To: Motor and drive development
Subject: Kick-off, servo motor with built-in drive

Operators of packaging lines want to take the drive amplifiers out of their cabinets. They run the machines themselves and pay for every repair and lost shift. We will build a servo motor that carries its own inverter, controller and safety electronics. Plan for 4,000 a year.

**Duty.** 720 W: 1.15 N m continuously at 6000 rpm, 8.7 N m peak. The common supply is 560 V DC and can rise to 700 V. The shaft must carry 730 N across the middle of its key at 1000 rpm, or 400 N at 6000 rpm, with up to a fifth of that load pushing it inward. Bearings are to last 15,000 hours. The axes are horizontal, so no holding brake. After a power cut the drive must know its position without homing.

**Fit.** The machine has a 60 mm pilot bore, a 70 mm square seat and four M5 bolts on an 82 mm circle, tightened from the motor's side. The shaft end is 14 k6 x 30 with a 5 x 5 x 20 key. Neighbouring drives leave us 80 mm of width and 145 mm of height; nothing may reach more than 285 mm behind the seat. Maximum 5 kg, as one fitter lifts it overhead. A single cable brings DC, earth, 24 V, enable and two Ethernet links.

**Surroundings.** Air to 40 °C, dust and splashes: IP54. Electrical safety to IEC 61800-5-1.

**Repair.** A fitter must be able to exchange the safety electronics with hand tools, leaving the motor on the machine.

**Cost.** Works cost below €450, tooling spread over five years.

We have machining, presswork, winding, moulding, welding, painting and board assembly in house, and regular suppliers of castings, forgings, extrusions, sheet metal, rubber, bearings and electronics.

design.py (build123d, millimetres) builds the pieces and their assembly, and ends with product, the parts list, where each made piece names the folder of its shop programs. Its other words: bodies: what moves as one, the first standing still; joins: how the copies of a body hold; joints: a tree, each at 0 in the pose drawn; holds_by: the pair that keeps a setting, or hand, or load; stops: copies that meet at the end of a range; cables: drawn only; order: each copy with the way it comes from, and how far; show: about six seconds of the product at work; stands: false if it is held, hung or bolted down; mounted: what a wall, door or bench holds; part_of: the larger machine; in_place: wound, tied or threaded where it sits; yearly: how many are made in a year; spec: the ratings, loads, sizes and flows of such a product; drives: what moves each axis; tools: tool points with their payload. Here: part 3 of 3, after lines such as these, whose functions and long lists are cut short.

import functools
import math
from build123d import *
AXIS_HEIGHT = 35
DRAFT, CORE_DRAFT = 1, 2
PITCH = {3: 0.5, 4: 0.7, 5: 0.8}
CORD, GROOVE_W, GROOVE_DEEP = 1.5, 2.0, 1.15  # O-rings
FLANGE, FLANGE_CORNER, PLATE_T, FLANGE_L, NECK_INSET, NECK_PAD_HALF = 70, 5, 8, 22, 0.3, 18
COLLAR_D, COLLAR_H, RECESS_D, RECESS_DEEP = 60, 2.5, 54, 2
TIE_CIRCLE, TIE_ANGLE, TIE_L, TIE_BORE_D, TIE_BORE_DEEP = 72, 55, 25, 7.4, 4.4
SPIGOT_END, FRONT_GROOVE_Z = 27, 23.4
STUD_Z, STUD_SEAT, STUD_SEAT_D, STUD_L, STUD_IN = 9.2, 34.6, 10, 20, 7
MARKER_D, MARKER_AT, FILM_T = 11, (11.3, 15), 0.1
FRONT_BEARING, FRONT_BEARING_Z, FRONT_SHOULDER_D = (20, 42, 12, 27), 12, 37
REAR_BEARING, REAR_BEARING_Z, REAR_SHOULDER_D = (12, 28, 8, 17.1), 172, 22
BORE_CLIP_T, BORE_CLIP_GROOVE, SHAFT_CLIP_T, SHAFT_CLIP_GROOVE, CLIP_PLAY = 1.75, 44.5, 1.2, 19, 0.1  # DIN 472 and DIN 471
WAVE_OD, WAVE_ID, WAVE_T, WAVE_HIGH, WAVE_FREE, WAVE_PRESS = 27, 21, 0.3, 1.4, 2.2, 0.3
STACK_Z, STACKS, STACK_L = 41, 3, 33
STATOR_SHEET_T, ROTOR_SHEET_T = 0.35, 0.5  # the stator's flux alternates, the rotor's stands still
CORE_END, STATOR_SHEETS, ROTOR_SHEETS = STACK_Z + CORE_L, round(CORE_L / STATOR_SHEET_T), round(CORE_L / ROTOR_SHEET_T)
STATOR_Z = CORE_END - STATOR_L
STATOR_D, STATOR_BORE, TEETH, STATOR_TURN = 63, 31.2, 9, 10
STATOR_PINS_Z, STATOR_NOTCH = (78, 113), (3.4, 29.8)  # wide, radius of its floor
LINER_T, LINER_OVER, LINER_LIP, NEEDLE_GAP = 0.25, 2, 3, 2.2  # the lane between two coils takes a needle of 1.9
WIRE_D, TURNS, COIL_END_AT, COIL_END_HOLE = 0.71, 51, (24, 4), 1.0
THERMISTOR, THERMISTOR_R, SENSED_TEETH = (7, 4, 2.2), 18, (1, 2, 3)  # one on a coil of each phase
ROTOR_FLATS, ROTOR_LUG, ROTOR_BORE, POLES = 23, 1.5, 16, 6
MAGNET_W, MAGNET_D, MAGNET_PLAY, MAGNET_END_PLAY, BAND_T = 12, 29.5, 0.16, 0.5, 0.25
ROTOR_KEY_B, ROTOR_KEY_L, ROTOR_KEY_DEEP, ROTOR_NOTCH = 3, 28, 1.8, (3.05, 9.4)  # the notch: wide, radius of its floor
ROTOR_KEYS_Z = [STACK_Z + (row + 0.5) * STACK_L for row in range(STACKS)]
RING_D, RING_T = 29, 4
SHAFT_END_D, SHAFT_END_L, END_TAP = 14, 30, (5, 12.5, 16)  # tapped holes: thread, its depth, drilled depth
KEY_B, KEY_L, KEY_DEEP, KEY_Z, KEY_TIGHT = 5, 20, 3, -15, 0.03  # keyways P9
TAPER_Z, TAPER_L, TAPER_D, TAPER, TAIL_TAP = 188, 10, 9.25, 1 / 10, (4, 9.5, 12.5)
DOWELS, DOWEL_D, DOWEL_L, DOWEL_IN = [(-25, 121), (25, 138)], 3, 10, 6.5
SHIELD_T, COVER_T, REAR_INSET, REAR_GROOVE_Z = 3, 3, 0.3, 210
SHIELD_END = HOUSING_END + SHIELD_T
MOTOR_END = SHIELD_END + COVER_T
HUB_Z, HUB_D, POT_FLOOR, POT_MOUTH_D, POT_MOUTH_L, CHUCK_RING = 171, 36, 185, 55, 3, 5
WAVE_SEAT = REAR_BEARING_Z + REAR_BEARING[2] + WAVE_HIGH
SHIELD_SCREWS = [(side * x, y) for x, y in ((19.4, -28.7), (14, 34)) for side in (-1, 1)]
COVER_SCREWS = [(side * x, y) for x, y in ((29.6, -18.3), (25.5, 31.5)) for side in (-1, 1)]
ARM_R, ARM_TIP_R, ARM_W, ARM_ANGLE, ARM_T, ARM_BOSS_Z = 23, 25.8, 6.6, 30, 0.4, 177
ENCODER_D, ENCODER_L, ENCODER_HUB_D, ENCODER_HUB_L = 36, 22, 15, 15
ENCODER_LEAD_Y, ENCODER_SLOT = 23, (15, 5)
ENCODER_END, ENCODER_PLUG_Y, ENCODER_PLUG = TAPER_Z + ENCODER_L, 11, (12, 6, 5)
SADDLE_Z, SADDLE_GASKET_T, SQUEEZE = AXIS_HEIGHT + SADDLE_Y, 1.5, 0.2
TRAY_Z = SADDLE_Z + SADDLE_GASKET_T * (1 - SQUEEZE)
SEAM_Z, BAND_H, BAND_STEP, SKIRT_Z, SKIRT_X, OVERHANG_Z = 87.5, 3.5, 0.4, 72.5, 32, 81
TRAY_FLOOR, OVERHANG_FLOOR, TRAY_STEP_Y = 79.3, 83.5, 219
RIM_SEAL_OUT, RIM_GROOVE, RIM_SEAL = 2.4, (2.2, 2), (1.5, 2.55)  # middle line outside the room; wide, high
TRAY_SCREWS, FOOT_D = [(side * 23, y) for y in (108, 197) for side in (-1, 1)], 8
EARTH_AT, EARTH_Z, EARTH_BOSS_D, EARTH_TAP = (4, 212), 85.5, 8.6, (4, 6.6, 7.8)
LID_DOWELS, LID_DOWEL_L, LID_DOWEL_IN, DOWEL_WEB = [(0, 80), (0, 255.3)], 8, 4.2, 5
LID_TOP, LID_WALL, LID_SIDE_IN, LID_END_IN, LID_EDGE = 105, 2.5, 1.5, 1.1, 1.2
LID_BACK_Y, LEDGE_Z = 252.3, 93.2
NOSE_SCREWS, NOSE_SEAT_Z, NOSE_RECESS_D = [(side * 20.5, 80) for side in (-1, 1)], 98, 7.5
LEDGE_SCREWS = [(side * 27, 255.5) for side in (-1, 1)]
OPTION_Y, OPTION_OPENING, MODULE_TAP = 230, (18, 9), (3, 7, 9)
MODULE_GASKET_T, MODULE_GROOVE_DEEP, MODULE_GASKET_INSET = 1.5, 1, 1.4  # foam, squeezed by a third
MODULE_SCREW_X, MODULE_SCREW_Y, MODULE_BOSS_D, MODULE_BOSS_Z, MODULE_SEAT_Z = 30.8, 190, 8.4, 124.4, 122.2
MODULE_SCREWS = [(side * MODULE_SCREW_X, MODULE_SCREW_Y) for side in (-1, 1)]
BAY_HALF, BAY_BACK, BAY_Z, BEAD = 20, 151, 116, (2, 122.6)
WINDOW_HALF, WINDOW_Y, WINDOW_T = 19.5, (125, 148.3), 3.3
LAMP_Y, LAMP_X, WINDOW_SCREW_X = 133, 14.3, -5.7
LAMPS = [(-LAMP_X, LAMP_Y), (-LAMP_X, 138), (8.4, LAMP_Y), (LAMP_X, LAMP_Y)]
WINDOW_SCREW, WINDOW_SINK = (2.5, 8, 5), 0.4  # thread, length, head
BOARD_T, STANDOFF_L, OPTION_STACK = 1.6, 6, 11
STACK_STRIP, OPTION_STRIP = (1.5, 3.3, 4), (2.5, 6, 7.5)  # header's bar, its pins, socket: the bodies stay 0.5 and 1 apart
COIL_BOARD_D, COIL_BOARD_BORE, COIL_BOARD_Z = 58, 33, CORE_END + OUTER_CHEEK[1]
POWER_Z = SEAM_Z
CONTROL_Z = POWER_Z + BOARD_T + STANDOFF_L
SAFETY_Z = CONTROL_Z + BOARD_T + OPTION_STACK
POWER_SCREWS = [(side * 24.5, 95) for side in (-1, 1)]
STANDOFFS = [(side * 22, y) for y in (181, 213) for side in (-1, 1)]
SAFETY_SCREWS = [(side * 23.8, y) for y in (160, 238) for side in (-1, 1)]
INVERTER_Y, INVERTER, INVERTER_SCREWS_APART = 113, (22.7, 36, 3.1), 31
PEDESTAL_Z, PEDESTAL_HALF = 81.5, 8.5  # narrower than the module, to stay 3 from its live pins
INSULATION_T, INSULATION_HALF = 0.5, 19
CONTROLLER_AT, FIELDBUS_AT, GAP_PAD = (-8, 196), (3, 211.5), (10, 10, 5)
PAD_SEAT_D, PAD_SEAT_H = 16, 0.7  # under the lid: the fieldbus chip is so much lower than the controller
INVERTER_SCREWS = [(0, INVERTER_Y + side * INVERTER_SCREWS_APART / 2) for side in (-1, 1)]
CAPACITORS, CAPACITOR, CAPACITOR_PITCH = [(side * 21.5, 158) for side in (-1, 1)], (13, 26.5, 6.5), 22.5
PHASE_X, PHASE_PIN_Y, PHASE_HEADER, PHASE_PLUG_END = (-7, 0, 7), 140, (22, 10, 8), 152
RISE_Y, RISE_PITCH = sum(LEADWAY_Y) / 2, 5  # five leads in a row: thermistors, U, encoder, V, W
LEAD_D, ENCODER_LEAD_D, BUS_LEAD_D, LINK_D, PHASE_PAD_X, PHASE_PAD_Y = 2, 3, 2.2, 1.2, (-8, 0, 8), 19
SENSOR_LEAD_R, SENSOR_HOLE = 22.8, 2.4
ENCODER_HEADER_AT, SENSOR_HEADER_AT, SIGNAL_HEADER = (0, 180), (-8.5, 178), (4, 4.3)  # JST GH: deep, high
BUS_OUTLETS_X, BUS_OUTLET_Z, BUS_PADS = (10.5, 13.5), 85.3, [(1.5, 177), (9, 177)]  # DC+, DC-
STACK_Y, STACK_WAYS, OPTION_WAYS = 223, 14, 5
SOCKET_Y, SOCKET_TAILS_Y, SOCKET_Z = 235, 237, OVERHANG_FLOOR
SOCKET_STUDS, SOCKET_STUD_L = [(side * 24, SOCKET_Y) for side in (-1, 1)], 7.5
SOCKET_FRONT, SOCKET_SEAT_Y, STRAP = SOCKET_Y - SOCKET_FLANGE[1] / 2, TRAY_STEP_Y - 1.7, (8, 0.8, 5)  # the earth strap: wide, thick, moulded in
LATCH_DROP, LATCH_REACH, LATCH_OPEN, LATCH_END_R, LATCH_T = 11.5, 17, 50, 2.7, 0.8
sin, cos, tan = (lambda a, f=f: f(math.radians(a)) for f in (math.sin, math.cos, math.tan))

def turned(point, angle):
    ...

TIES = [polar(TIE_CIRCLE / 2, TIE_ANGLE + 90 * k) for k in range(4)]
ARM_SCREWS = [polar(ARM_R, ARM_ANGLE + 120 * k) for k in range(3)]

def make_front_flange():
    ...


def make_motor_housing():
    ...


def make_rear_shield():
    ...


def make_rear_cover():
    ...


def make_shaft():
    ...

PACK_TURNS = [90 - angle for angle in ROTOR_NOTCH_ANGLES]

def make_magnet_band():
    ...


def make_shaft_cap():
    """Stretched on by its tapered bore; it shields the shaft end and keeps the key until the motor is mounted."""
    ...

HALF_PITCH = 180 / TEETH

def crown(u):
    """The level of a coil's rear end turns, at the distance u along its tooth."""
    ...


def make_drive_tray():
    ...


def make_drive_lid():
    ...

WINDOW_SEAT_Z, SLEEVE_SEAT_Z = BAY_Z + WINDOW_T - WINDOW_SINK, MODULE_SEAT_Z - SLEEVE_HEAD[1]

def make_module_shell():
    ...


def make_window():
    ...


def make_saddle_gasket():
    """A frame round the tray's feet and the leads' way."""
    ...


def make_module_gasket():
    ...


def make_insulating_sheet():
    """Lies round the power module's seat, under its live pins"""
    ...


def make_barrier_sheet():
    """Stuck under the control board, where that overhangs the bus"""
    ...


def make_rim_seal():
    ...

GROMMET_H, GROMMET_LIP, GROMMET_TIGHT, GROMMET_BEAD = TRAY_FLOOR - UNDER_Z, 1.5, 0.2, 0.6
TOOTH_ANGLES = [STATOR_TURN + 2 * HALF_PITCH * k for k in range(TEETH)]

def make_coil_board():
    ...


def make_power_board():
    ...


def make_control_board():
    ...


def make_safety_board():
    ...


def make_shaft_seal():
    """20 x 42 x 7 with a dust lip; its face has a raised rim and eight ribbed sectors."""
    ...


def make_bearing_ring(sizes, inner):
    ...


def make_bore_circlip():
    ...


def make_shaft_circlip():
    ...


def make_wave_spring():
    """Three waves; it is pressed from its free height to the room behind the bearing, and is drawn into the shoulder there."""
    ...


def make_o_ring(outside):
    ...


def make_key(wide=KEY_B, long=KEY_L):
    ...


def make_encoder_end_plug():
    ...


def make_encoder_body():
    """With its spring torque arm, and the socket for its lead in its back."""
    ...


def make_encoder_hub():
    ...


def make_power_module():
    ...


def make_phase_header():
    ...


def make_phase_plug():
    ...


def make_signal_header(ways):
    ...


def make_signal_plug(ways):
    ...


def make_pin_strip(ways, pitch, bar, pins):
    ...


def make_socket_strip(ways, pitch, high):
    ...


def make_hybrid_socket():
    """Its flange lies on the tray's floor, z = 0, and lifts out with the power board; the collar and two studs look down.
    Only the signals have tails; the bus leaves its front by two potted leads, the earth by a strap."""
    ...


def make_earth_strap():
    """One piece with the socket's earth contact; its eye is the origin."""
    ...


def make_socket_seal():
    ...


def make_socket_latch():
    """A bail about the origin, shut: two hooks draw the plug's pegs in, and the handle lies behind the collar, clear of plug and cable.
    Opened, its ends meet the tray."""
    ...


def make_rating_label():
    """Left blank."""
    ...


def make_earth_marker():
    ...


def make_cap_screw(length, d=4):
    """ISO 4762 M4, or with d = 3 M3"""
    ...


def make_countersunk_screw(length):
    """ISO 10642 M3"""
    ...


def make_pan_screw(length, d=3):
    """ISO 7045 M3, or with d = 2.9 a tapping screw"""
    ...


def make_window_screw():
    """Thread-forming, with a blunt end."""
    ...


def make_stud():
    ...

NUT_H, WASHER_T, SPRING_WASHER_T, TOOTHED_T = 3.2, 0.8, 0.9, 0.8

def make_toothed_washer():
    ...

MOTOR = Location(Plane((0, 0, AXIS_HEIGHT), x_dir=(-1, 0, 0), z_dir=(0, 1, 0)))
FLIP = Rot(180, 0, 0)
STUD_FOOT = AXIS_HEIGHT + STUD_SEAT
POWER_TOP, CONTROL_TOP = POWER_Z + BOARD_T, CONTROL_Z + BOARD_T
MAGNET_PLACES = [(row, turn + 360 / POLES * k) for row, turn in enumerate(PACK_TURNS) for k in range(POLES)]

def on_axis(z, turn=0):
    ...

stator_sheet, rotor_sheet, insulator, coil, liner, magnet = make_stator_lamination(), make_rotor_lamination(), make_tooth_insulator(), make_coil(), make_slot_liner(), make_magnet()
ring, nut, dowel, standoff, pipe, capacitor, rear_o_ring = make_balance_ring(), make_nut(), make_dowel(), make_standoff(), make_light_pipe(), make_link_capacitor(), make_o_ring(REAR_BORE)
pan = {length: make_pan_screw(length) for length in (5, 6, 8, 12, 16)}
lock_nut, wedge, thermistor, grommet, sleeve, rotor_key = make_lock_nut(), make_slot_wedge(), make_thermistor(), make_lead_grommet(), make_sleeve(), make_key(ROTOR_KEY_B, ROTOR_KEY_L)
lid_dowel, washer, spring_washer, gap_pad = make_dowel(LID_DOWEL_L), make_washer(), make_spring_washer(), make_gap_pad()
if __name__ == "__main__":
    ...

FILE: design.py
    tie, tray_screw, module_screw, sunk, tapping = make_cap_screw(TIE_L), make_cap_screw(12), make_cap_screw(22, 3), make_countersunk_screw(10), make_pan_screw(9.5, 2.9)
    stud, strap = Pos(0, STUD_Z, STUD_FOOT), Pos(*EARTH_AT, EARTH_Z + STRAP[1])
    marker_z = AXIS_HEIGHT + FLANGE / 2 - NECK_INSET - (MARKER_AT[1] - PLATE_T) * tan(DRAFT)
    assembly = Compound(children=[
        MOTOR * make_motor_housing(),  # Motor housing-1
        MOTOR * make_front_flange(),  # Front flange-1
        *[MOTOR * Pos(x, y, TIE_BORE_DEEP) * FLIP * tie for x, y in TIES],  # Flange screw
        on_axis(FRONT_GROOVE_Z + GROOVE_W / 2) * make_o_ring(STATOR_D),  # Flange O-ring-1
        on_axis(RECESS_DEEP) * make_shaft_seal(),  # Shaft seal-1
        on_axis(FRONT_BEARING_Z) * make_bearing_ring(FRONT_BEARING, False),  # Front bearing outer ring-1
        on_axis(FRONT_BEARING_Z) * make_bearing_ring(FRONT_BEARING, True),  # Front bearing inner ring-1
        on_axis(FRONT_BEARING_Z - BORE_CLIP_T) * make_bore_circlip(),  # Bore circlip-1
        on_axis(FRONT_BEARING_Z - SHAFT_CLIP_T) * make_shaft_circlip(),  # Shaft circlip-1
        MOTOR * make_shaft(),  # Shaft-1
        Location((0, KEY_Z, AXIS_HEIGHT + SHAFT_END_D / 2 - KEY_DEEP), (0, 0, 90)) * make_key(),  # Key-1
        MOTOR * make_shaft_cap(),  # Shaft cap-1
        *[on_axis(z) * ring for z in (STACK_Z - RING_T, CORE_END)],  # Balance ring
        *[Location((0, y, AXIS_HEIGHT + ROTOR_BORE / 2 - ROTOR_KEY_DEEP), (0, 0, 90)) * rotor_key for y in ROTOR_KEYS_Z],  # Rotor key
        *[on_axis(STACK_Z + k * ROTOR_SHEET_T, PACK_TURNS[k * STACKS // ROTOR_SHEETS]) * rotor_sheet for k in range(ROTOR_SHEETS)],  # Rotor lamination
        *[on_axis(STACK_Z + row * STACK_L + MAGNET_END_PLAY / 2, angle) * magnet for row, angle in MAGNET_PLACES],  # Magnet
        on_axis(STACK_Z) * make_magnet_band(),  # Magnet band-1
        *[on_axis(STATOR_Z + k * STATOR_SHEET_T, STATOR_TURN) * stator_sheet for k in range(STATOR_SHEETS)],  # Stator lamination
        *[on_axis(STATOR_Z - LINER_OVER, a + HALF_PITCH) * liner for a in TOOTH_ANGLES],  # Slot liner
        *[on_axis(z, a) * way * insulator for z, way in ((STATOR_Z, FLIP), (CORE_END, Pos())) for a in TOOTH_ANGLES],  # Tooth insulator
        *[on_axis(STATOR_Z, a) * coil for a in TOOTH_ANGLES],  # Coil
        *[on_axis(STATOR_Z - LINER_OVER, a + HALF_PITCH) * wedge for a in TOOTH_ANGLES],  # Slot wedge
        *[Pos(0, y, SADDLE_Z - DOWEL_L) * dowel for y in STATOR_PINS_Z],  # Stator pin
        on_axis(COIL_BOARD_Z) * make_coil_board(),  # Coil board-1
        *[on_axis(crown(THERMISTOR_R), TOOTH_ANGLES[k]) * Location((THERMISTOR_R, 0, 0), (0, -HALF_PITCH, 0)) * thermistor for k in SENSED_TEETH],  # Winding thermistor
        on_axis(REAR_BEARING_Z) * make_bearing_ring(REAR_BEARING, False),  # Rear bearing outer ring-1
        on_axis(REAR_BEARING_Z) * make_bearing_ring(REAR_BEARING, True),  # Rear bearing inner ring-1
        on_axis(WAVE_SEAT - WAVE_HIGH) * make_wave_spring(),  # Wave spring-1
        MOTOR * make_rear_shield(),  # Rear shield-1
        *[on_axis(z) * rear_o_ring for z in (REAR_GROOVE_Z + GROOVE_W / 2, SHIELD_END + GROOVE_DEEP - CORD / 2)],  # Rear O-ring
        *[MOTOR * Pos(x, y, SHIELD_END) * sunk for x, y in SHIELD_SCREWS],  # Shield screw
        MOTOR * make_encoder_body(),  # Encoder body-1
        MOTOR * make_encoder_hub(),  # Encoder hub-1
        MOTOR * make_encoder_end_plug(),  # Encoder end plug-1
        on_axis(TAPER_Z + ENCODER_HUB_L) * tray_screw,  # Encoder screw-1
        *[MOTOR * Pos(x, y, POT_FLOOR + ARM_T) * pan[6] for x, y in ARM_SCREWS],  # Torque arm screw
        MOTOR * make_rear_cover(),  # Rear cover-1
        *[MOTOR * Pos(x, y, MOTOR_END) * pan[12] for x, y in COVER_SCREWS],  # Cover screw
        *[Pos(x, y, SADDLE_Z - DOWEL_IN) * dowel for x, y in DOWELS],  # Dowel
        Pos(0, 0, SADDLE_Z) * make_saddle_gasket(),  # Saddle gasket-1
        Pos() * make_drive_tray(),  # Drive tray-1
        *[Pos(x, y, TRAY_FLOOR) * tray_screw for x, y in TRAY_SCREWS],  # Tray screw
        *[Location((0, RISE_Y, TRAY_FLOOR), (0, 0, turn)) * grommet for turn in (0, 180)],  # Lead grommet
        Pos(0, 0, TRAY_FLOOR) * make_insulating_sheet(),  # Insulating sheet-1
        Pos(0, SOCKET_Y, SOCKET_Z) * make_socket_seal(),  # Socket seal-1
        Pos(0, SOCKET_Y, SOCKET_Z) * make_hybrid_socket(),  # Hybrid socket-1
        Pos(0, SOCKET_Y, SOCKET_Z - LATCH_DROP) * make_socket_latch(),  # Socket latch-1
        Pos(*EARTH_AT, EARTH_Z) * make_earth_strap(),  # Earth strap-1
        strap * washer,  # Earth washer-2
        strap * Pos(0, 0, WASHER_T) * spring_washer,  # Spring washer-2
        strap * Pos(0, 0, WASHER_T + SPRING_WASHER_T) * make_cap_screw(8),  # Earth screw-1
        *[Pos(x, y, OVERHANG_Z) * FLIP * lock_nut for x, y in SOCKET_STUDS],  # Socket nut
        Pos(0, INVERTER_Y, PEDESTAL_Z) * make_power_module(),  # Power module-1
        *[Pos(x, y, PEDESTAL_Z + INVERTER[2]) * pan[8] for x, y in INVERTER_SCREWS],  # Power module screw
        Pos(0, 0, POWER_Z) * make_power_board(),  # Power board-1
        *[Pos(x, y, POWER_Z) * capacitor for x, y in CAPACITORS],  # Link capacitor
        Pos(0, PHASE_PIN_Y, POWER_TOP) * make_phase_header(),  # Phase header-1
        Pos(0, PHASE_PIN_Y, POWER_TOP) * make_phase_plug(),  # Phase plug-1
        Pos(0, STACK_Y, POWER_TOP) * make_pin_strip(STACK_WAYS, 2, *STACK_STRIP[:2]),  # Stack header-1
        *[Pos(x, y, POWER_TOP) * pan[6] for x, y in POWER_SCREWS],  # Power board screw
        *[Pos(x, y, POWER_TOP) * standoff for x, y in STANDOFFS],  # Standoff
        Pos(0, 0, CONTROL_Z) * make_control_board(),  # Control board-1
        Pos(0, 0, CONTROL_Z - INSULATION_T) * make_barrier_sheet(),  # Barrier sheet-1
        Pos(0, STACK_Y, CONTROL_Z) * FLIP * make_socket_strip(STACK_WAYS, 2, STACK_STRIP[2]),  # Stack socket-1

        Pos(*ENCODER_HEADER_AT, CONTROL_TOP) * make_signal_header(8),  # Encoder header-1
        Pos(*ENCODER_HEADER_AT, CONTROL_TOP) * make_signal_plug(8),  # Encoder plug-1
        Pos(*SENSOR_HEADER_AT, POWER_TOP) * make_signal_header(2),  # Thermistor header-1
        Pos(*SENSOR_HEADER_AT, POWER_TOP) * make_signal_plug(2),  # Thermistor plug-1
        Pos(0, OPTION_Y, CONTROL_TOP) * make_socket_strip(OPTION_WAYS, 2.54, OPTION_STRIP[2]),  # Option socket-1
        *[Pos(x, y, CONTROL_TOP) * pan[5] for x, y in STANDOFFS],  # Control board screw
        Pos(0, 0, SEAM_Z - RIM_GROOVE[1]) * make_rim_seal(),  # Rim seal-1
        *[Pos(x, y, SEAM_Z - LID_DOWEL_IN) * lid_dowel for x, y in LID_DOWELS],  # Lid dowel
        Pos() * make_drive_lid(),  # Drive lid-1
        *[Pos(*at, LID_TOP - LID_WALL - seat) * gap_pad for at, seat in ((CONTROLLER_AT, 0), (FIELDBUS_AT, PAD_SEAT_H))],  # Gap pad
        *[Pos(x, y, NOSE_SEAT_Z) * pan[16] for x, y in NOSE_SCREWS],  # Front lid screw
        *[Pos(x, y, LEDGE_Z) * pan[12] for x, y in LEDGE_SCREWS],  # Rear lid screw
        Pos(0, 0, LID_TOP - MODULE_GROOVE_DEEP) * make_module_gasket(),  # Module gasket-1
        Pos() * make_module_shell(),  # Module shell-1
        Pos(0, 0, BAY_Z) * make_window(),  # Window-1
        *[Pos(x, y, BAY_Z + WINDOW_T) * pipe for x, y in LAMPS],  # Light pipe
        Pos(WINDOW_SCREW_X, LAMP_Y, WINDOW_SEAT_Z) * make_window_screw(),  # Window screw-1
        Pos(0, 0, SAFETY_Z) * make_safety_board(),  # Safety board-1
        Pos(0, OPTION_Y, SAFETY_Z) * FLIP * make_pin_strip(OPTION_WAYS, 2.54, *OPTION_STRIP[:2]),  # Option header-1
        *[Pos(x, y, SAFETY_Z) * FLIP * tapping for x, y in SAFETY_SCREWS],  # Safety board screw
        *[Pos(x, y, SLEEVE_SEAT_Z) * sleeve for x, y in MODULE_SCREWS],  # Screw sleeve
        *[Pos(x, y, MODULE_SEAT_Z) * module_screw for x, y in MODULE_SCREWS],  # Module screw
        stud * Pos(0, 0, STUD_L - STUD_IN) * make_stud(),  # Earth stud-1
        stud * make_toothed_washer(),  # Toothed washer-1
        *[stud * Location((0, 0, TOOTHED_T + z), (0, 0, 8)) * nut for z in (0, NUT_H + WASHER_T + SPRING_WASHER_T)],  # Earth nut
        stud * Pos(0, 0, TOOTHED_T + NUT_H) * washer,  # Earth washer-1
        stud * Pos(0, 0, TOOTHED_T + NUT_H + WASHER_T) * spring_washer,  # Spring washer-1
        Location((-MARKER_AT[0], MARKER_AT[1], marker_z), (-DRAFT, 0, 0)) * make_earth_marker(),  # Earth marker-1
        MOTOR * make_rating_label(),  # Rating label-1
    ])


def made(folder, material, finish, **more):
    return {"folder": folder, "material": material, "finish": finish, **more}


def bought(name, material, finish, grams, **more):
    return {"bought": name, "material": material, "finish": finish, "grams": grams, **more}


def copies(name, count, first=1):
    return [f"{name}-{k}" for k in range(first, first + count)]


def put(names, way=None, travel=20):
    return {"put": names if isinstance(names, list) else [names], **({"from": way, "travel": travel} if way else {})}


def chain(names, join):
    return [[a, b, join] for a, b in zip(names, names[1:])]


FRONT, BACK, ABOVE, BELOW = [0, -1, 0], [0, 1, 0], [0, 0, 1], [0, 0, -1]
stator_sheets, rotor_sheets, magnets = copies("Stator lamination", STATOR_SHEETS), copies("Rotor lamination", ROTOR_SHEETS), copies("Magnet", STACKS * POLES)
coils, liners, wedges, insulators = copies("Coil", TEETH), copies("Slot liner", TEETH), copies("Slot wedge", TEETH), copies("Tooth insulator", 2 * TEETH)
thermistors, rotor_keys, pipes = copies("Winding thermistor", len(SENSED_TEETH)), copies("Rotor key", STACKS), copies("Light pipe", len(LAMPS))
ENCODER = "absolute multi-turn optical encoder, 36 mm, 128 sine periods, RS-485, 7 to 12 V, taper hub and torque arm"
SOCKET = "hybrid socket with snap-on bail latch, bus leads and earth strap, 700 V 20 A + PE, 24 V, enable, 2 x Ethernet, IP65"
BLACK = "#1b1c1c paint"
packs = [rotor_sheets[row * ROTOR_SHEETS // STACKS:(row + 1) * ROTOR_SHEETS // STACKS] for row in range(STACKS)]
PLUG_TOP, PLUG_BACK = ENCODER_PLUG_Y + ENCODER_PLUG[1] / 2, ENCODER_END + ENCODER_PLUG[2] - 2


def course(*points):
    """Places and directions in turn, all on the frame."""
    return [["frame", list(at), list(direction)] for at, direction in zip(points[::2], points[1::2])]


def on_tooth(k, u, v, z):
    x, y = turned((u, v), TOOTH_ANGLES[k])
    return -x, z, AXIS_HEIGHT + y


def rise(k, top):
    """The k-th lead from the middle, up through the saddle and the grommet."""
    return [item for z in (SADDLE_Z - 7, TRAY_Z, TRAY_FLOOR + GROMMET_LIP, top) for item in ((k * RISE_PITCH, RISE_Y, z), ABOVE)]


def phase_lead(k, pad_x, plug_x, colour):
    """Arches over to its plug from behind."""
    bend, z = 3 * LEAD_D, POWER_TOP + PHASE_HEADER[2] / 2
    return {"d": LEAD_D, "finish": colour, "through": course((pad_x, COIL_BOARD_Z + BOARD_T, AXIS_HEIGHT + PHASE_PAD_Y), BACK, *rise(k, z + 2 - bend),
                                                          ((k * RISE_PITCH + plug_x) / 2, RISE_Y - bend, z + 2), FRONT, (plug_x, PHASE_PLUG_END, z), FRONT)}


def signal_lead(d, finish, start, k, header, top):
    y, z = header[1] - SIGNAL_HEADER[0] / 2 - 2, top + SIGNAL_HEADER[1] / 2
    return {"d": d, "finish": finish, "through": course(*start, *rise(k, z - (y - RISE_Y)), (header[0], y, z), BACK)}


def sensor_link(k):
    """From the bead on one tooth to the next."""
    u, half = THERMISTOR_R + THERMISTOR[0] / 2 - 0.5, THERMISTOR[1] / 2
    ends = [(on_tooth(tooth, u, v, crown(u) + THERMISTOR[2] / 2), (sin(TOOTH_ANGLES[tooth]), 0, cos(TOOTH_ANGLES[tooth]))) for tooth, v in ((k, half), (k + 1, -half))]
    return {"d": LINK_D, "finish": "yellow plastic", "through": course(*ends[0], *ends[1])}


def bus_lead(x, pad_at, colour):
    """From the socket along the tray's floor, and up into the power board in front of its barrier."""
    bend = 3 * BUS_LEAD_D
    return {"d": BUS_LEAD_D, "finish": colour, "through": course((x, SOCKET_FRONT, BUS_OUTLET_Z), FRONT, (x, TRAY_STEP_Y, BUS_OUTLET_Z), FRONT, (x, EARTH_AT[1] - 6, POWER_Z - bend), FRONT,
                                                              (pad_at[0], pad_at[1] + bend, POWER_Z - bend), FRONT, (*pad_at, POWER_Z), ABOVE)}


SENSOR_START = [item for z in (crown(SENSOR_LEAD_R) + THERMISTOR[2], COIL_BOARD_Z + BOARD_T) for item in (on_tooth(SENSED_TEETH[0], SENSOR_LEAD_R, 0, z), BACK)]
ENCODER_START = [(0, PLUG_BACK, AXIS_HEIGHT + PLUG_TOP), ABOVE, *(item for y in (PLUG_BACK - (ENCODER_LEAD_Y - PLUG_TOP), RISE_Y + 10) for item in ((0, y, AXIS_HEIGHT + ENCODER_LEAD_Y), FRONT))]

product = {
    "name": "Integrated servo drive, 70 mm flange, three stacks, with safety module",
    "yearly": 4000,
    "pieces": {
        "Motor housing": made("motor_housing", "aluminium 6063-T6", "#2a2c2b paint"),
        "Front flange": made("front_flange", "aluminium A380", "bright aluminium", threads=[
            {"male": False, "d": 4, "pitch": PITCH[4], "from": [0, STUD_SEAT, STUD_Z], "to": [0, STUD_SEAT - STUD_IN - 1.2, STUD_Z]}]),
        "Rear shield": made("rear_shield", "aluminium A380", BLACK),
        "Rear cover": made("rear_cover", "aluminium A380", BLACK),
        "Shaft": made("shaft", "steel C45", "bright steel"),
        "Shaft cap": made("shaft_cap", "LDPE", "#dfe65c plastic", flexible=True),
        "Balance ring": made("balance_ring", "brass C360", "brass"),
        "Rotor lamination": made("rotor_lamination", "electrical steel M400-50A", "steel"),
        "Stator lamination": made("stator_lamination", "electrical steel M270-35A", "steel"),
        "Tooth insulator": made("tooth_insulator", "PBT-GF30 V0", "black plastic"),
        "Drive tray": made("drive_tray", "aluminium A380", BLACK),
        "Drive lid": made("drive_lid", "aluminium A380", "#a9aba9 paint"),
        "Module shell": made("module_shell", "PC V0", "#a3160f plastic"),
        "Window": made("window", "PC", "translucent #8aab86 plastic"),
        "Light pipe": made("light_pipe", "PC", "clear"),
        "Saddle gasket": made("saddle_gasket", "rubber FKM", "#3a3524 rubber"),
        "Module gasket": made("module_gasket", "foam", "black rubber"),  # closed-cell EPDM
        "Insulating sheet": made("insulating_sheet", "PET", "white plastic"),
        "Barrier sheet": made("barrier_sheet", "PET", "white plastic"),
        "Rim seal": made("rim_seal", "silicone", "black rubber"),
        "Lead grommet": made("lead_grommet", "silicone", "grey rubber"),
        "Coil board": made("coil_board", "FR4", "green"),
        "Power board": made("power_board", "FR4", "green"),
        "Control board": made("control_board", "FR4", "green"),  # its fieldbus chip is rated to 105 C, its other parts to 125 C
        "Safety board": made("safety_board", "FR4", "green"),
        "Coil": bought(f"enamelled copper wire {WIRE_D} mm, class H, {TURNS} turns, resin-impregnated", "copper", "copper", 44),
        "Slot liner": bought("aramid paper slot liner 0.25 mm, folded", "aramid paper", "#e8dfc0 plastic", 1.1, flexible=True),
        "Slot wedge": bought("aramid paper slot wedge and phase separator 0.25 mm, folded", "aramid paper", "#e8dfc0 plastic", 0.6, flexible=True),
        "Magnet": bought("NdFeB loaf magnet N38UH, 32.5 x 12 x 3.25", "neodymium", "nickel", 8.3),
        "Magnet band": bought("glass-fibre banding tape with epoxy, 0.25 mm", "glass fibre and epoxy", "#d9cf9a plastic", 4.2),
        "Winding thermistor": bought("PTC winding thermistor, 130 C, DIN 44082 triple, one bead, sleeved for 2.5 kV", "epoxy", "white plastic", 0.3),
        # Both bearings are 2Z C3: shielded, greased for life with a grease for 150 C, and with radial play to spare for their tight seats and the warm rotor.
        "Front bearing outer ring": {"bought": "BEARING 6004"},
        "Front bearing inner ring": {"bought": "BEARING 6004"},
        "Rear bearing outer ring": {"bought": "BEARING 6001"},
        "Rear bearing inner ring": {"bought": "BEARING 6001"},
        "Bore circlip": bought("bore circlip DIN 472 42 x 1.75, groove 44.5 x 1.85", "spring steel", "blackened spring steel", 5.4, flexible=True),
        "Shaft circlip": bought("shaft circlip DIN 471 20 x 1.2, groove 19 x 1.3", "spring steel", "blackened spring steel", 1.3, flexible=True),
        "Wave spring": bought(f"wave spring washer for bearing 6001, {WAVE_OD} x {WAVE_ID} x {WAVE_T}, free height {WAVE_FREE}, 40 N at {WAVE_HIGH}", "spring steel", "bright steel", 0.53, flexible=True),
        "Shaft seal": bought("rotary shaft seal 20 x 42 x 7, type AS, FKM", "rubber FKM", "#43241a rubber", 15),
        "Flange O-ring": {"bought": "ORING 60x1.5"},
        "Rear O-ring": {"bought": "ORING 58x1.5"},
        "Key": bought("parallel key DIN6885 A 5 x 5 x 20, steel C45", "steel C45", "bright steel", 3.7),
        "Rotor key": bought("parallel key DIN6885 A 3 x 3 x 28, steel C45", "steel C45", "bright steel", 1.9),
        "Encoder body": bought(ENCODER, "aluminium", "dark grey plastic", 50),
        "Encoder hub": bought(ENCODER, "stainless steel", "bright steel", 15),
        "Power module": bought("IGBT power module 1200 V 15 A, 30 A peak, six-transistor bridge with gate drivers and thermistor, 36 x 23", "epoxy and copper", "black plastic", 7),
        "Gap pad": bought("soft thermal gap pad 10 x 10 x 5, 3 W/mK, self-adhesive", "silicone", "#d98aa0 rubber", 1.4),
        "Link capacitor": bought("film capacitor 0.39 uF 900 V, low profile, pitch 22.5", "polypropylene", "#2b57a8 plastic", 3.5),
        "Phase header": bought("power header, 3 ways, right angle, keyed, 800 V 16 A", "PA6", "white plastic", 2.5),
        "Phase plug": bought("latching power plug, 3 ways, keyed, 800 V 16 A", "PA6", "white plastic", 2.5),
        "Encoder header": bought("JST GH header, 8 ways, side entry", "PA6", "white plastic", 0.3),
        "Encoder plug": bought("JST GH plug, 8 ways", "PA6", "white plastic", 0.2),
        "Encoder end plug": bought("latching encoder plug, 8 ways, keyed, right angle", "PA6", "black plastic", 0.6),
        "Thermistor header": bought("JST GH header, 2 ways, side entry", "PA6", "white plastic", 0.1),
        "Thermistor plug": bought("JST GH plug, 2 ways", "PA6", "white plastic", 0.1),
        "Stack header": bought("pin header 2x14, 2 mm pitch, surface mount", "PA6", "black plastic", 1),
        "Stack socket": bought("pin header, female 2x14, 2 mm pitch, 4 mm high, surface mount", "PA6", "black plastic", 1),
        "Option header": bought("pin header 2x5, 2.54 mm pitch, surface mount", "PA6", "black plastic", 0.6),
        "Option socket": bought("pin header, female 2x5, 2.54 mm pitch, 7.5 mm high, surface mount", "PA6", "black plastic", 0.8),
        "Hybrid socket": bought(SOCKET, "PBT-GF30 V0", "black plastic", 26, threads=[
            {"male": True, "d": 3, "pitch": PITCH[3], "from": [x, 0, 0], "to": [x, 0, -SOCKET_STUD_L]} for x, _ in SOCKET_STUDS]),  # its studs and contacts are brass
        "Socket seal": bought(SOCKET, "silicone", "black rubber", 0.3),
        "Socket latch": bought(SOCKET, "stainless steel", "stainless steel", 6, flexible=True),  # its arms spring over the pivots
        "Earth strap": bought(SOCKET, "copper", "copper", 1),
        "Screw sleeve": bought("headed compression limiter for M3, 5 x 3.5 x 17.2, brass", "brass", "brass", 1.5),
        "Standoff": bought("male-female hexagon standoff M3 x 6 + 6, 5.5 across flats, brass", "brass", "brass", 1.4, threads=[
            {"male": True, "d": 3, "pitch": 0.5, "from": [0, 0, -0.75], "to": [0, 0, -6]}, {"male": False, "d": 3, "pitch": 0.5, "from": [0, 0, STANDOFF_L], "to": [0, 0, 1.5]}]),
        "Dowel": {"bought": f"ISO2338 {DOWEL_D}x{DOWEL_L}"},
        "Stator pin": {"bought": f"ISO2338 {DOWEL_D}x{DOWEL_L}"},
        "Lid dowel": {"bought": f"ISO2338 {DOWEL_D}x{LID_DOWEL_L}"},
        "Earth screw": {"bought": "ISO4762 M4x8", "finish": "zinc steel"},
        "Flange screw": {"bought": f"ISO4762 M4x{TIE_L}", "finish": "zinc steel"},
        "Tray screw": {"bought": "ISO4762 M4x12"},
        "Encoder screw": {"bought": "ISO4762 M4x12"},
        "Shield screw": {"bought": "ISO10642 M3x10"},
        "Cover screw": {"bought": "ISO7045 M3x12"},
        "Torque arm screw": {"bought": "ISO7045 M3x6"},
        "Socket nut": {"bought": "ISO10511 M3"},
        "Power module screw": {"bought": "ISO7045 M3x8"},
        "Power board screw": {"bought": "ISO7045 M3x6"},
        "Control board screw": {"bought": "ISO7045 M3x5"},
        "Front lid screw": {"bought": "ISO7045 M3x16", "finish": "stainless steel"},
        "Rear lid screw": {"bought": "ISO7045 M3x12", "finish": "stainless steel"},
        "Module screw": {"bought": "ISO4762 M3x22", "finish": "stainless steel"},
        "Window screw": bought("thread-forming pan-head screw for plastics, 2.5 x 8", "stainless steel", "stainless steel", 0.4, threads=[
            {"male": True, "d": WINDOW_SCREW[0], "pitch": -1.12, "from": [0, 0, 0], "to": [0, 0, -WINDOW_SCREW[1]]}]),
        "Safety board screw": {"bought": "TAPPING 2.9x9.5"},
        "Earth stud": {"bought": f"ROD M4x{STUD_L}", "finish": "zinc steel"},
        "Earth nut": {"bought": "ISO4032 M4", "finish": "zinc steel"},
        "Earth washer": {"bought": "ISO7089 M4", "finish": "zinc steel"},
        "Spring washer": bought("spring lock washer M4, DIN 127 B, 4.1 x 7.6 x 0.9", "zinc steel", "zinc steel", 0.19),
        "Toothed washer": bought("serrated lock washer M4, DIN 6798 A", "zinc steel", "zinc steel", 0.15),
        "Rating label": bought("self-adhesive polyester label 71 x 36, blank", "PET", "#d5d7d4 plastic", 0.3, flexible=True),
        "Earth marker": bought("self-adhesive polyester label, 11 round, blank", "PET", "white plastic", 0.02, flexible=True),
    },
    "bodies": {
        "frame": ["Motor housing-1"],
        "rotor": ["Shaft-1", "Key-1", "Shaft cap-1", "Shaft circlip-1", "Front bearing inner ring-1", "Rear bearing inner ring-1", "Magnet band-1", "Encoder hub-1", "Encoder screw-1",
                  *copies("Balance ring", 2), *rotor_keys, *rotor_sheets, *magnets],
        "latch": ["Socket latch-1"],
    },
    "joins": [
        # The laminations carry a bonding varnish, and are baked into one stator core and three rotor packs.
        *chain(stator_sheets, "glue"), *[join for pack in packs for join in chain(pack, "glue")],
        *[[sheet, "Motor housing-1", "press"] for sheet in stator_sheets],  # the housing is shrunk on at 160 C
        *[[piece, "Shaft-1", "press"] for piece in ["Key-1", *rotor_keys, "Front bearing inner ring-1", "Rear bearing inner ring-1", "Shaft cap-1"]],
        *[[piece, "Shaft-1", "glue"] for piece in [*rotor_sheets, *copies("Balance ring", 2)]],  # retaining compound for 180 C; the keys carry the torque
        *[[piece, packs[row][len(packs[row]) // 2], "glue"] for piece, (row, _) in zip(magnets, MAGNET_PLACES)],
        *[["Magnet band-1", piece, "glue"] for piece in magnets],
        # Resin bonds liners, wedges, insulators, coils and thermistors to each other and to the whole core
        *[[piece, stator_sheets[STATOR_SHEETS // 2], "glue"] for piece in liners],
        *[[piece, stator_sheets[0 if k < TEETH else -1], "glue"] for k, piece in enumerate(insulators)],
        *[[piece, liner, "glue"] for piece, liner in zip(coils + wedges, 2 * liners)],
        *[[piece, "Coil board-1", "solder"] for piece in coils],
        *[[piece, coils[k], "glue"] for piece, k in zip(thermistors, SENSED_TEETH)],
        ["Shaft seal-1", "Front flange-1", "press"],
        *[[piece, "Motor housing-1", "press"] for piece in copies("Dowel", 2) + copies("Stator pin", 2)],  # m6 in reamed holes; the tray keeps them in
        *[[piece, "Drive tray-1", "press"] for piece in copies("Lid dowel", 2) + copies("Lead grommet", 2)],
        ["Barrier sheet-1", "Control board-1", "glue"], ["Insulating sheet-1", "Drive tray-1", "glue"], ["Saddle gasket-1", "Drive tray-1", "glue"],
        *[[piece, "Drive lid-1", "glue"] for piece in copies("Gap pad", 2)],
        *[[piece, "Power board-1", "solder"] for piece in ["Power module-1", "Hybrid socket-1", "Phase header-1", "Thermistor header-1", "Stack header-1", *copies("Link capacitor", 2)]],
        *[[piece, "Control board-1", "solder"] for piece in ["Stack socket-1", "Encoder header-1", "Option socket-1"]],
        ["Option header-1", "Safety board-1", "solder"],
        # The plugs are held by their spring contacts and latches, the pin headers by their contacts and the boards' screws
        *[[f"{name} plug-1", f"{name} header-1", "press"] for name in ("Phase", "Encoder", "Thermistor")], ["Encoder end plug-1", "Encoder body-1", "press"],
        *[[f"{name} header-1", f"{name} socket-1", "press"] for name in ("Stack", "Option")],
        ["Window-1", "Module shell-1", "glue"], *[[piece, "Window-1", "glue"] for piece in pipes],
        ["Rating label-1", "Motor housing-1", "glue"], ["Earth marker-1", "Front flange-1", "glue"],
        # Machine screws and standoffs go in with medium thread lock, but for the earth screw and the two in the polycarbonate module, which stay dry.
        # The power module lies on thermal paste; neither film is drawn
    ],
    "joints": [
        {"name": "shaft", "type": "hinge", "on": "frame", "moves": "rotor", "at": [0, 0, AXIS_HEIGHT], "axis": FRONT},
        {"name": "latch", "type": "hinge", "on": "frame", "moves": "latch", "at": [0, SOCKET_Y, SOCKET_Z - LATCH_DROP], "axis": [1, 0, 0], "range": [0, LATCH_OPEN], "holds_by": ["Socket latch-1", "Hybrid socket-1"]},
    ],
    "stops": [{"joint": "latch", "at": LATCH_OPEN, "between": ["Socket latch-1", "Drive tray-1"]}],
    "drives": [{"joint": "shaft", "by": [stator_sheets[STATOR_SHEETS // 2], rotor_sheets[ROTOR_SHEETS // 2]], "rated": 1.15, "peak": 8.7, "speed": 36000, "brake": False}],
    "tools": [{"on": "Shaft-1", "at": [0, KEY_Z, AXIS_HEIGHT], "payload_kg": 40}],  # 400 N across the shaft end at 6000 rpm
    # Rails, all from the hybrid socket: DC bus 250 to 700 V, for phases of 1.5 A rated and 12 A peak; control supply 24 V, 0.4 A; protective earth.
    # The shared bus has its fuse and its bulk capacitors in the cabinet; here the bridge trips at 27 A, suppressor diodes hold the link under 1170 V
    # if the bus opens at peak current, and the 24 V has a fuse of 1 A and a diode.
    # Bus: socket -> two double-insulated 1.5 mm2 leads -> power board, in front of its 8 mm barrier.
    # Earth: socket -> its copper strap, 6.4 mm2 -> own screw on a bare boss of the tray -> its bare feet -> housing -> flange, which has its own stud.
    # On the boards: 12 V -> reinforced converter -> 15 V and 3.3 V on the bus, for gates and measurement; 9 V for the encoder; 3.3 V for the logic.
    # Motor: power module -> phase header -> three 1 mm2 leads -> coil board. Encoder: eight-core screened lead -> control board.
    # Winding thermistors: three in series -> two-core lead -> the power board's live side. Every lead is insulated for 1000 V. No brake and no fan.
    # Stop: two enable inputs and the safety module's two outputs; one channel cuts the gate signals, the other the gate drivers' 15 V. Measurement stays on.
    "cables": [
        *[bus_lead(*ends) for ends in zip(BUS_OUTLETS_X, BUS_PADS, ("red plastic", "black plastic"))],
        *[phase_lead(*ends) for ends in zip((-1, 1, 2), PHASE_PAD_X, PHASE_X, ("red plastic", "white plastic", "blue plastic"))],
        signal_lead(ENCODER_LEAD_D, "black rubber", ENCODER_START, 0, ENCODER_HEADER_AT, CONTROL_TOP),
        signal_lead(LEAD_D, "yellow plastic", SENSOR_START, -2, SENSOR_HEADER_AT, POWER_TOP),
        *[sensor_link(k) for k in SENSED_TEETH[:-1]],
    ],
    "order": [
        {"group": "stator", "steps": [
            put(stator_sheets[0]), *[put(sheet, BACK, 3) for sheet in stator_sheets[1:]],
            put(liners, BACK, 110), put(insulators[:TEETH], FRONT, 10), put(insulators[TEETH:], BACK, 10),
            {"put": coils, "in_place": "wound"}, put(wedges, BACK, 120), put(thermistors, BACK, 10), put("Coil board-1", BACK, 10)]},
        *[{"group": f"pack {row}", "steps": [put(pack[0]), *[put(sheet, BACK, 3) for sheet in pack[1:]]]} for row, pack in enumerate(packs, 1)],
        # The banded rotor is magnetised, and balanced by drilling the rings, each rotor in its own places
        {"group": "rotor", "steps": [
            put("Shaft-1"), put("Balance ring-1", BACK, 165), put(rotor_keys, ABOVE, 8), *[put(piece, BACK, 165) for piece in [*(f"@pack {row + 1}" for row in range(STACKS)), "Balance ring-2"]],
            *[put(piece, [sin(angle), 0, cos(angle)], 10) for piece, (_, angle) in zip(magnets, MAGNET_PLACES)],
            {"put": ["Magnet band-1"], "in_place": "wound"}, put(["Rear bearing inner ring-1", "Rear bearing outer ring-1"], BACK, 30)]},
        {"group": "front end", "steps": [
            put("Front flange-1"), put("Flange O-ring-1", BACK, 8), put(["Front bearing inner ring-1", "Front bearing outer ring-1"], FRONT, 30), put("Bore circlip-1", FRONT, 18),
            put("@rotor", BACK, 60), put("Shaft circlip-1", FRONT, 45), put("Shaft seal-1", FRONT, 42)]},
        {"group": "rear end", "steps": [put("Rear shield-1"), put("Rear O-ring-1", FRONT, 45), put("Wave spring-1", FRONT, 15)]},
        {"group": "cover", "steps": [put("Rear cover-1"), put("Rear O-ring-2", FRONT, 6)]},
        {"group": "tray", "steps": [put("Drive tray-1"), put("Saddle gasket-1", BELOW, 8), put("Insulating sheet-1", ABOVE, 12), put(copies("Lid dowel", 2), ABOVE, 8)]},
        {"group": "lid", "steps": [put("Drive lid-1"), put(copies("Gap pad", 2), BELOW, 16)]},
        {"group": "power stage", "steps": [
            put("Power board-1"), put("Stack header-1", ABOVE, 5), put(["Phase header-1", "Thermistor header-1"], ABOVE, 6), put(copies("Link capacitor", 2), BELOW, 6),
            put(["Hybrid socket-1", "Socket seal-1", "Earth strap-1"], BELOW, 6)]},
        {"group": "controller", "steps": [put("Control board-1"), put("Stack socket-1", BELOW, 5), put(["Encoder header-1", "Option socket-1"], ABOVE, 5), put("Barrier sheet-1", BELOW, 5)]},
        {"group": "safety card", "steps": [put("Safety board-1"), put("Option header-1", BELOW, 5)]},
        {"group": "safety module", "steps": [
            put("Module shell-1"), put("Window-1", ABOVE, 18), put("Window screw-1", ABOVE, 22), put(pipes, ABOVE, 22),
            put("@safety card", BELOW, 8), put(copies("Safety board screw", 4), BELOW, 14)]},
        # The pins go in first. The stator comes on a mandrel that holds its notch upward, and their round flanks take up the last two degrees.
        # Its leads, with their plugs on, lie in its bore, and are drawn up through the saddle from the open rear end; the encoder's lead follows with the shield.
        put("Motor housing-1"), put(copies("Stator pin", 2), ABOVE, 12), put("@stator", FRONT, 140), put("@front end", FRONT, 180), put(copies("Flange screw", 4), FRONT, 35),
        put("@rear end", BACK, 50), put(copies("Shield screw", 4), BACK, 14),
        put(["Encoder body-1", "Encoder hub-1"], BACK, 38), put("Encoder screw-1", BACK, 32), put(copies("Torque arm screw", 3), BACK, 42), put("Encoder end plug-1", BACK, 14),
        put("@cover", BACK, 8), put(copies("Cover screw", 4), BACK, 16),
        # The tray and then the power board come down over the three standing plugs; the grommet's halves close round the leads in between.
        put(copies("Dowel", 2), ABOVE, 10), put("@tray", ABOVE, 20), put(copies("Tray screw", 4), ABOVE, 26), *[put(half, ABOVE, 16) for half in copies("Lead grommet", 2)],
        # The power module is screwed to its seat first, and its pins are soldered from above once the board is fast.
        put("Power module-1", ABOVE, 12), put(copies("Power module screw", 2), ABOVE, 24),
        put("@power stage", ABOVE, 40), put(copies("Socket nut", 2), BELOW, 12), put(copies("Power board screw", 2) + copies("Standoff", 4), ABOVE, 18),
        *[put(piece, ABOVE, 16) for piece in ("Earth washer-2", "Spring washer-2", "Earth screw-1")], put("Socket latch-1", BELOW, 14), put("Phase plug-1", BACK, 8), put("Thermistor plug-1", FRONT, 5),
        put("@controller", ABOVE, 10), put(copies("Control board screw", 4), ABOVE, 16), put("Encoder plug-1", FRONT, 8),
        put("Rim seal-1", ABOVE, 22), put("@lid", ABOVE, 22), put(copies("Front lid screw", 2) + copies("Rear lid screw", 2), ABOVE, 26),
        put("Module gasket-1", ABOVE, 14), put("@safety module", ABOVE, 14), put(copies("Screw sleeve", 2), ABOVE, 28), put(copies("Module screw", 2), ABOVE, 34),
        put("Earth stud-1", ABOVE, 12), *[put(piece, ABOVE, 16) for piece in ("Toothed washer-1", "Earth nut-1", "Earth washer-1", "Spring washer-1", "Earth nut-2")],
        put("Earth marker-1", ABOVE, 8), put("Rating label-1", [-1, 0, 0], 8), put("Key-1", ABOVE, 8), put("Shaft cap-1", FRONT, 34),
    ],
    "show": [{"move": {"latch": LATCH_OPEN}, "seconds": 0.4}, {"move": {"latch": 0}, "seconds": 0.4}, {"light": True, "seconds": 0.4}, {"move": {"shaft": 90}, "seconds": 0.6}, {"move": {"shaft": 180}, "seconds": 0.6},
             {"move": {"shaft": -180}, "seconds": 1.2}, {"move": {"shaft": 1440}, "seconds": 2.6, "steady": True}],
    "stands": False,
    "mounted": ["Front flange-1"],
    "part_of": "packaging machine",
    "spec": {
        "grams": 4200, "size": [72, 290, 131], "mates": [["Front flange-1", "PCD 82"]], "volts": 560, "watts": 720, "ip": 54,
        "loads": [{"on": "Shaft-1", "newtons": 730, "way": BELOW, "at": [0, KEY_Z, AXIS_HEIGHT]}, {"on": "Shaft-1", "newtons": 146, "way": BACK, "at": [0, -SHAFT_END_L, AXIS_HEIGHT]},
                  {"joint": "shaft", "newton_metres": 8.7}],
    },
}
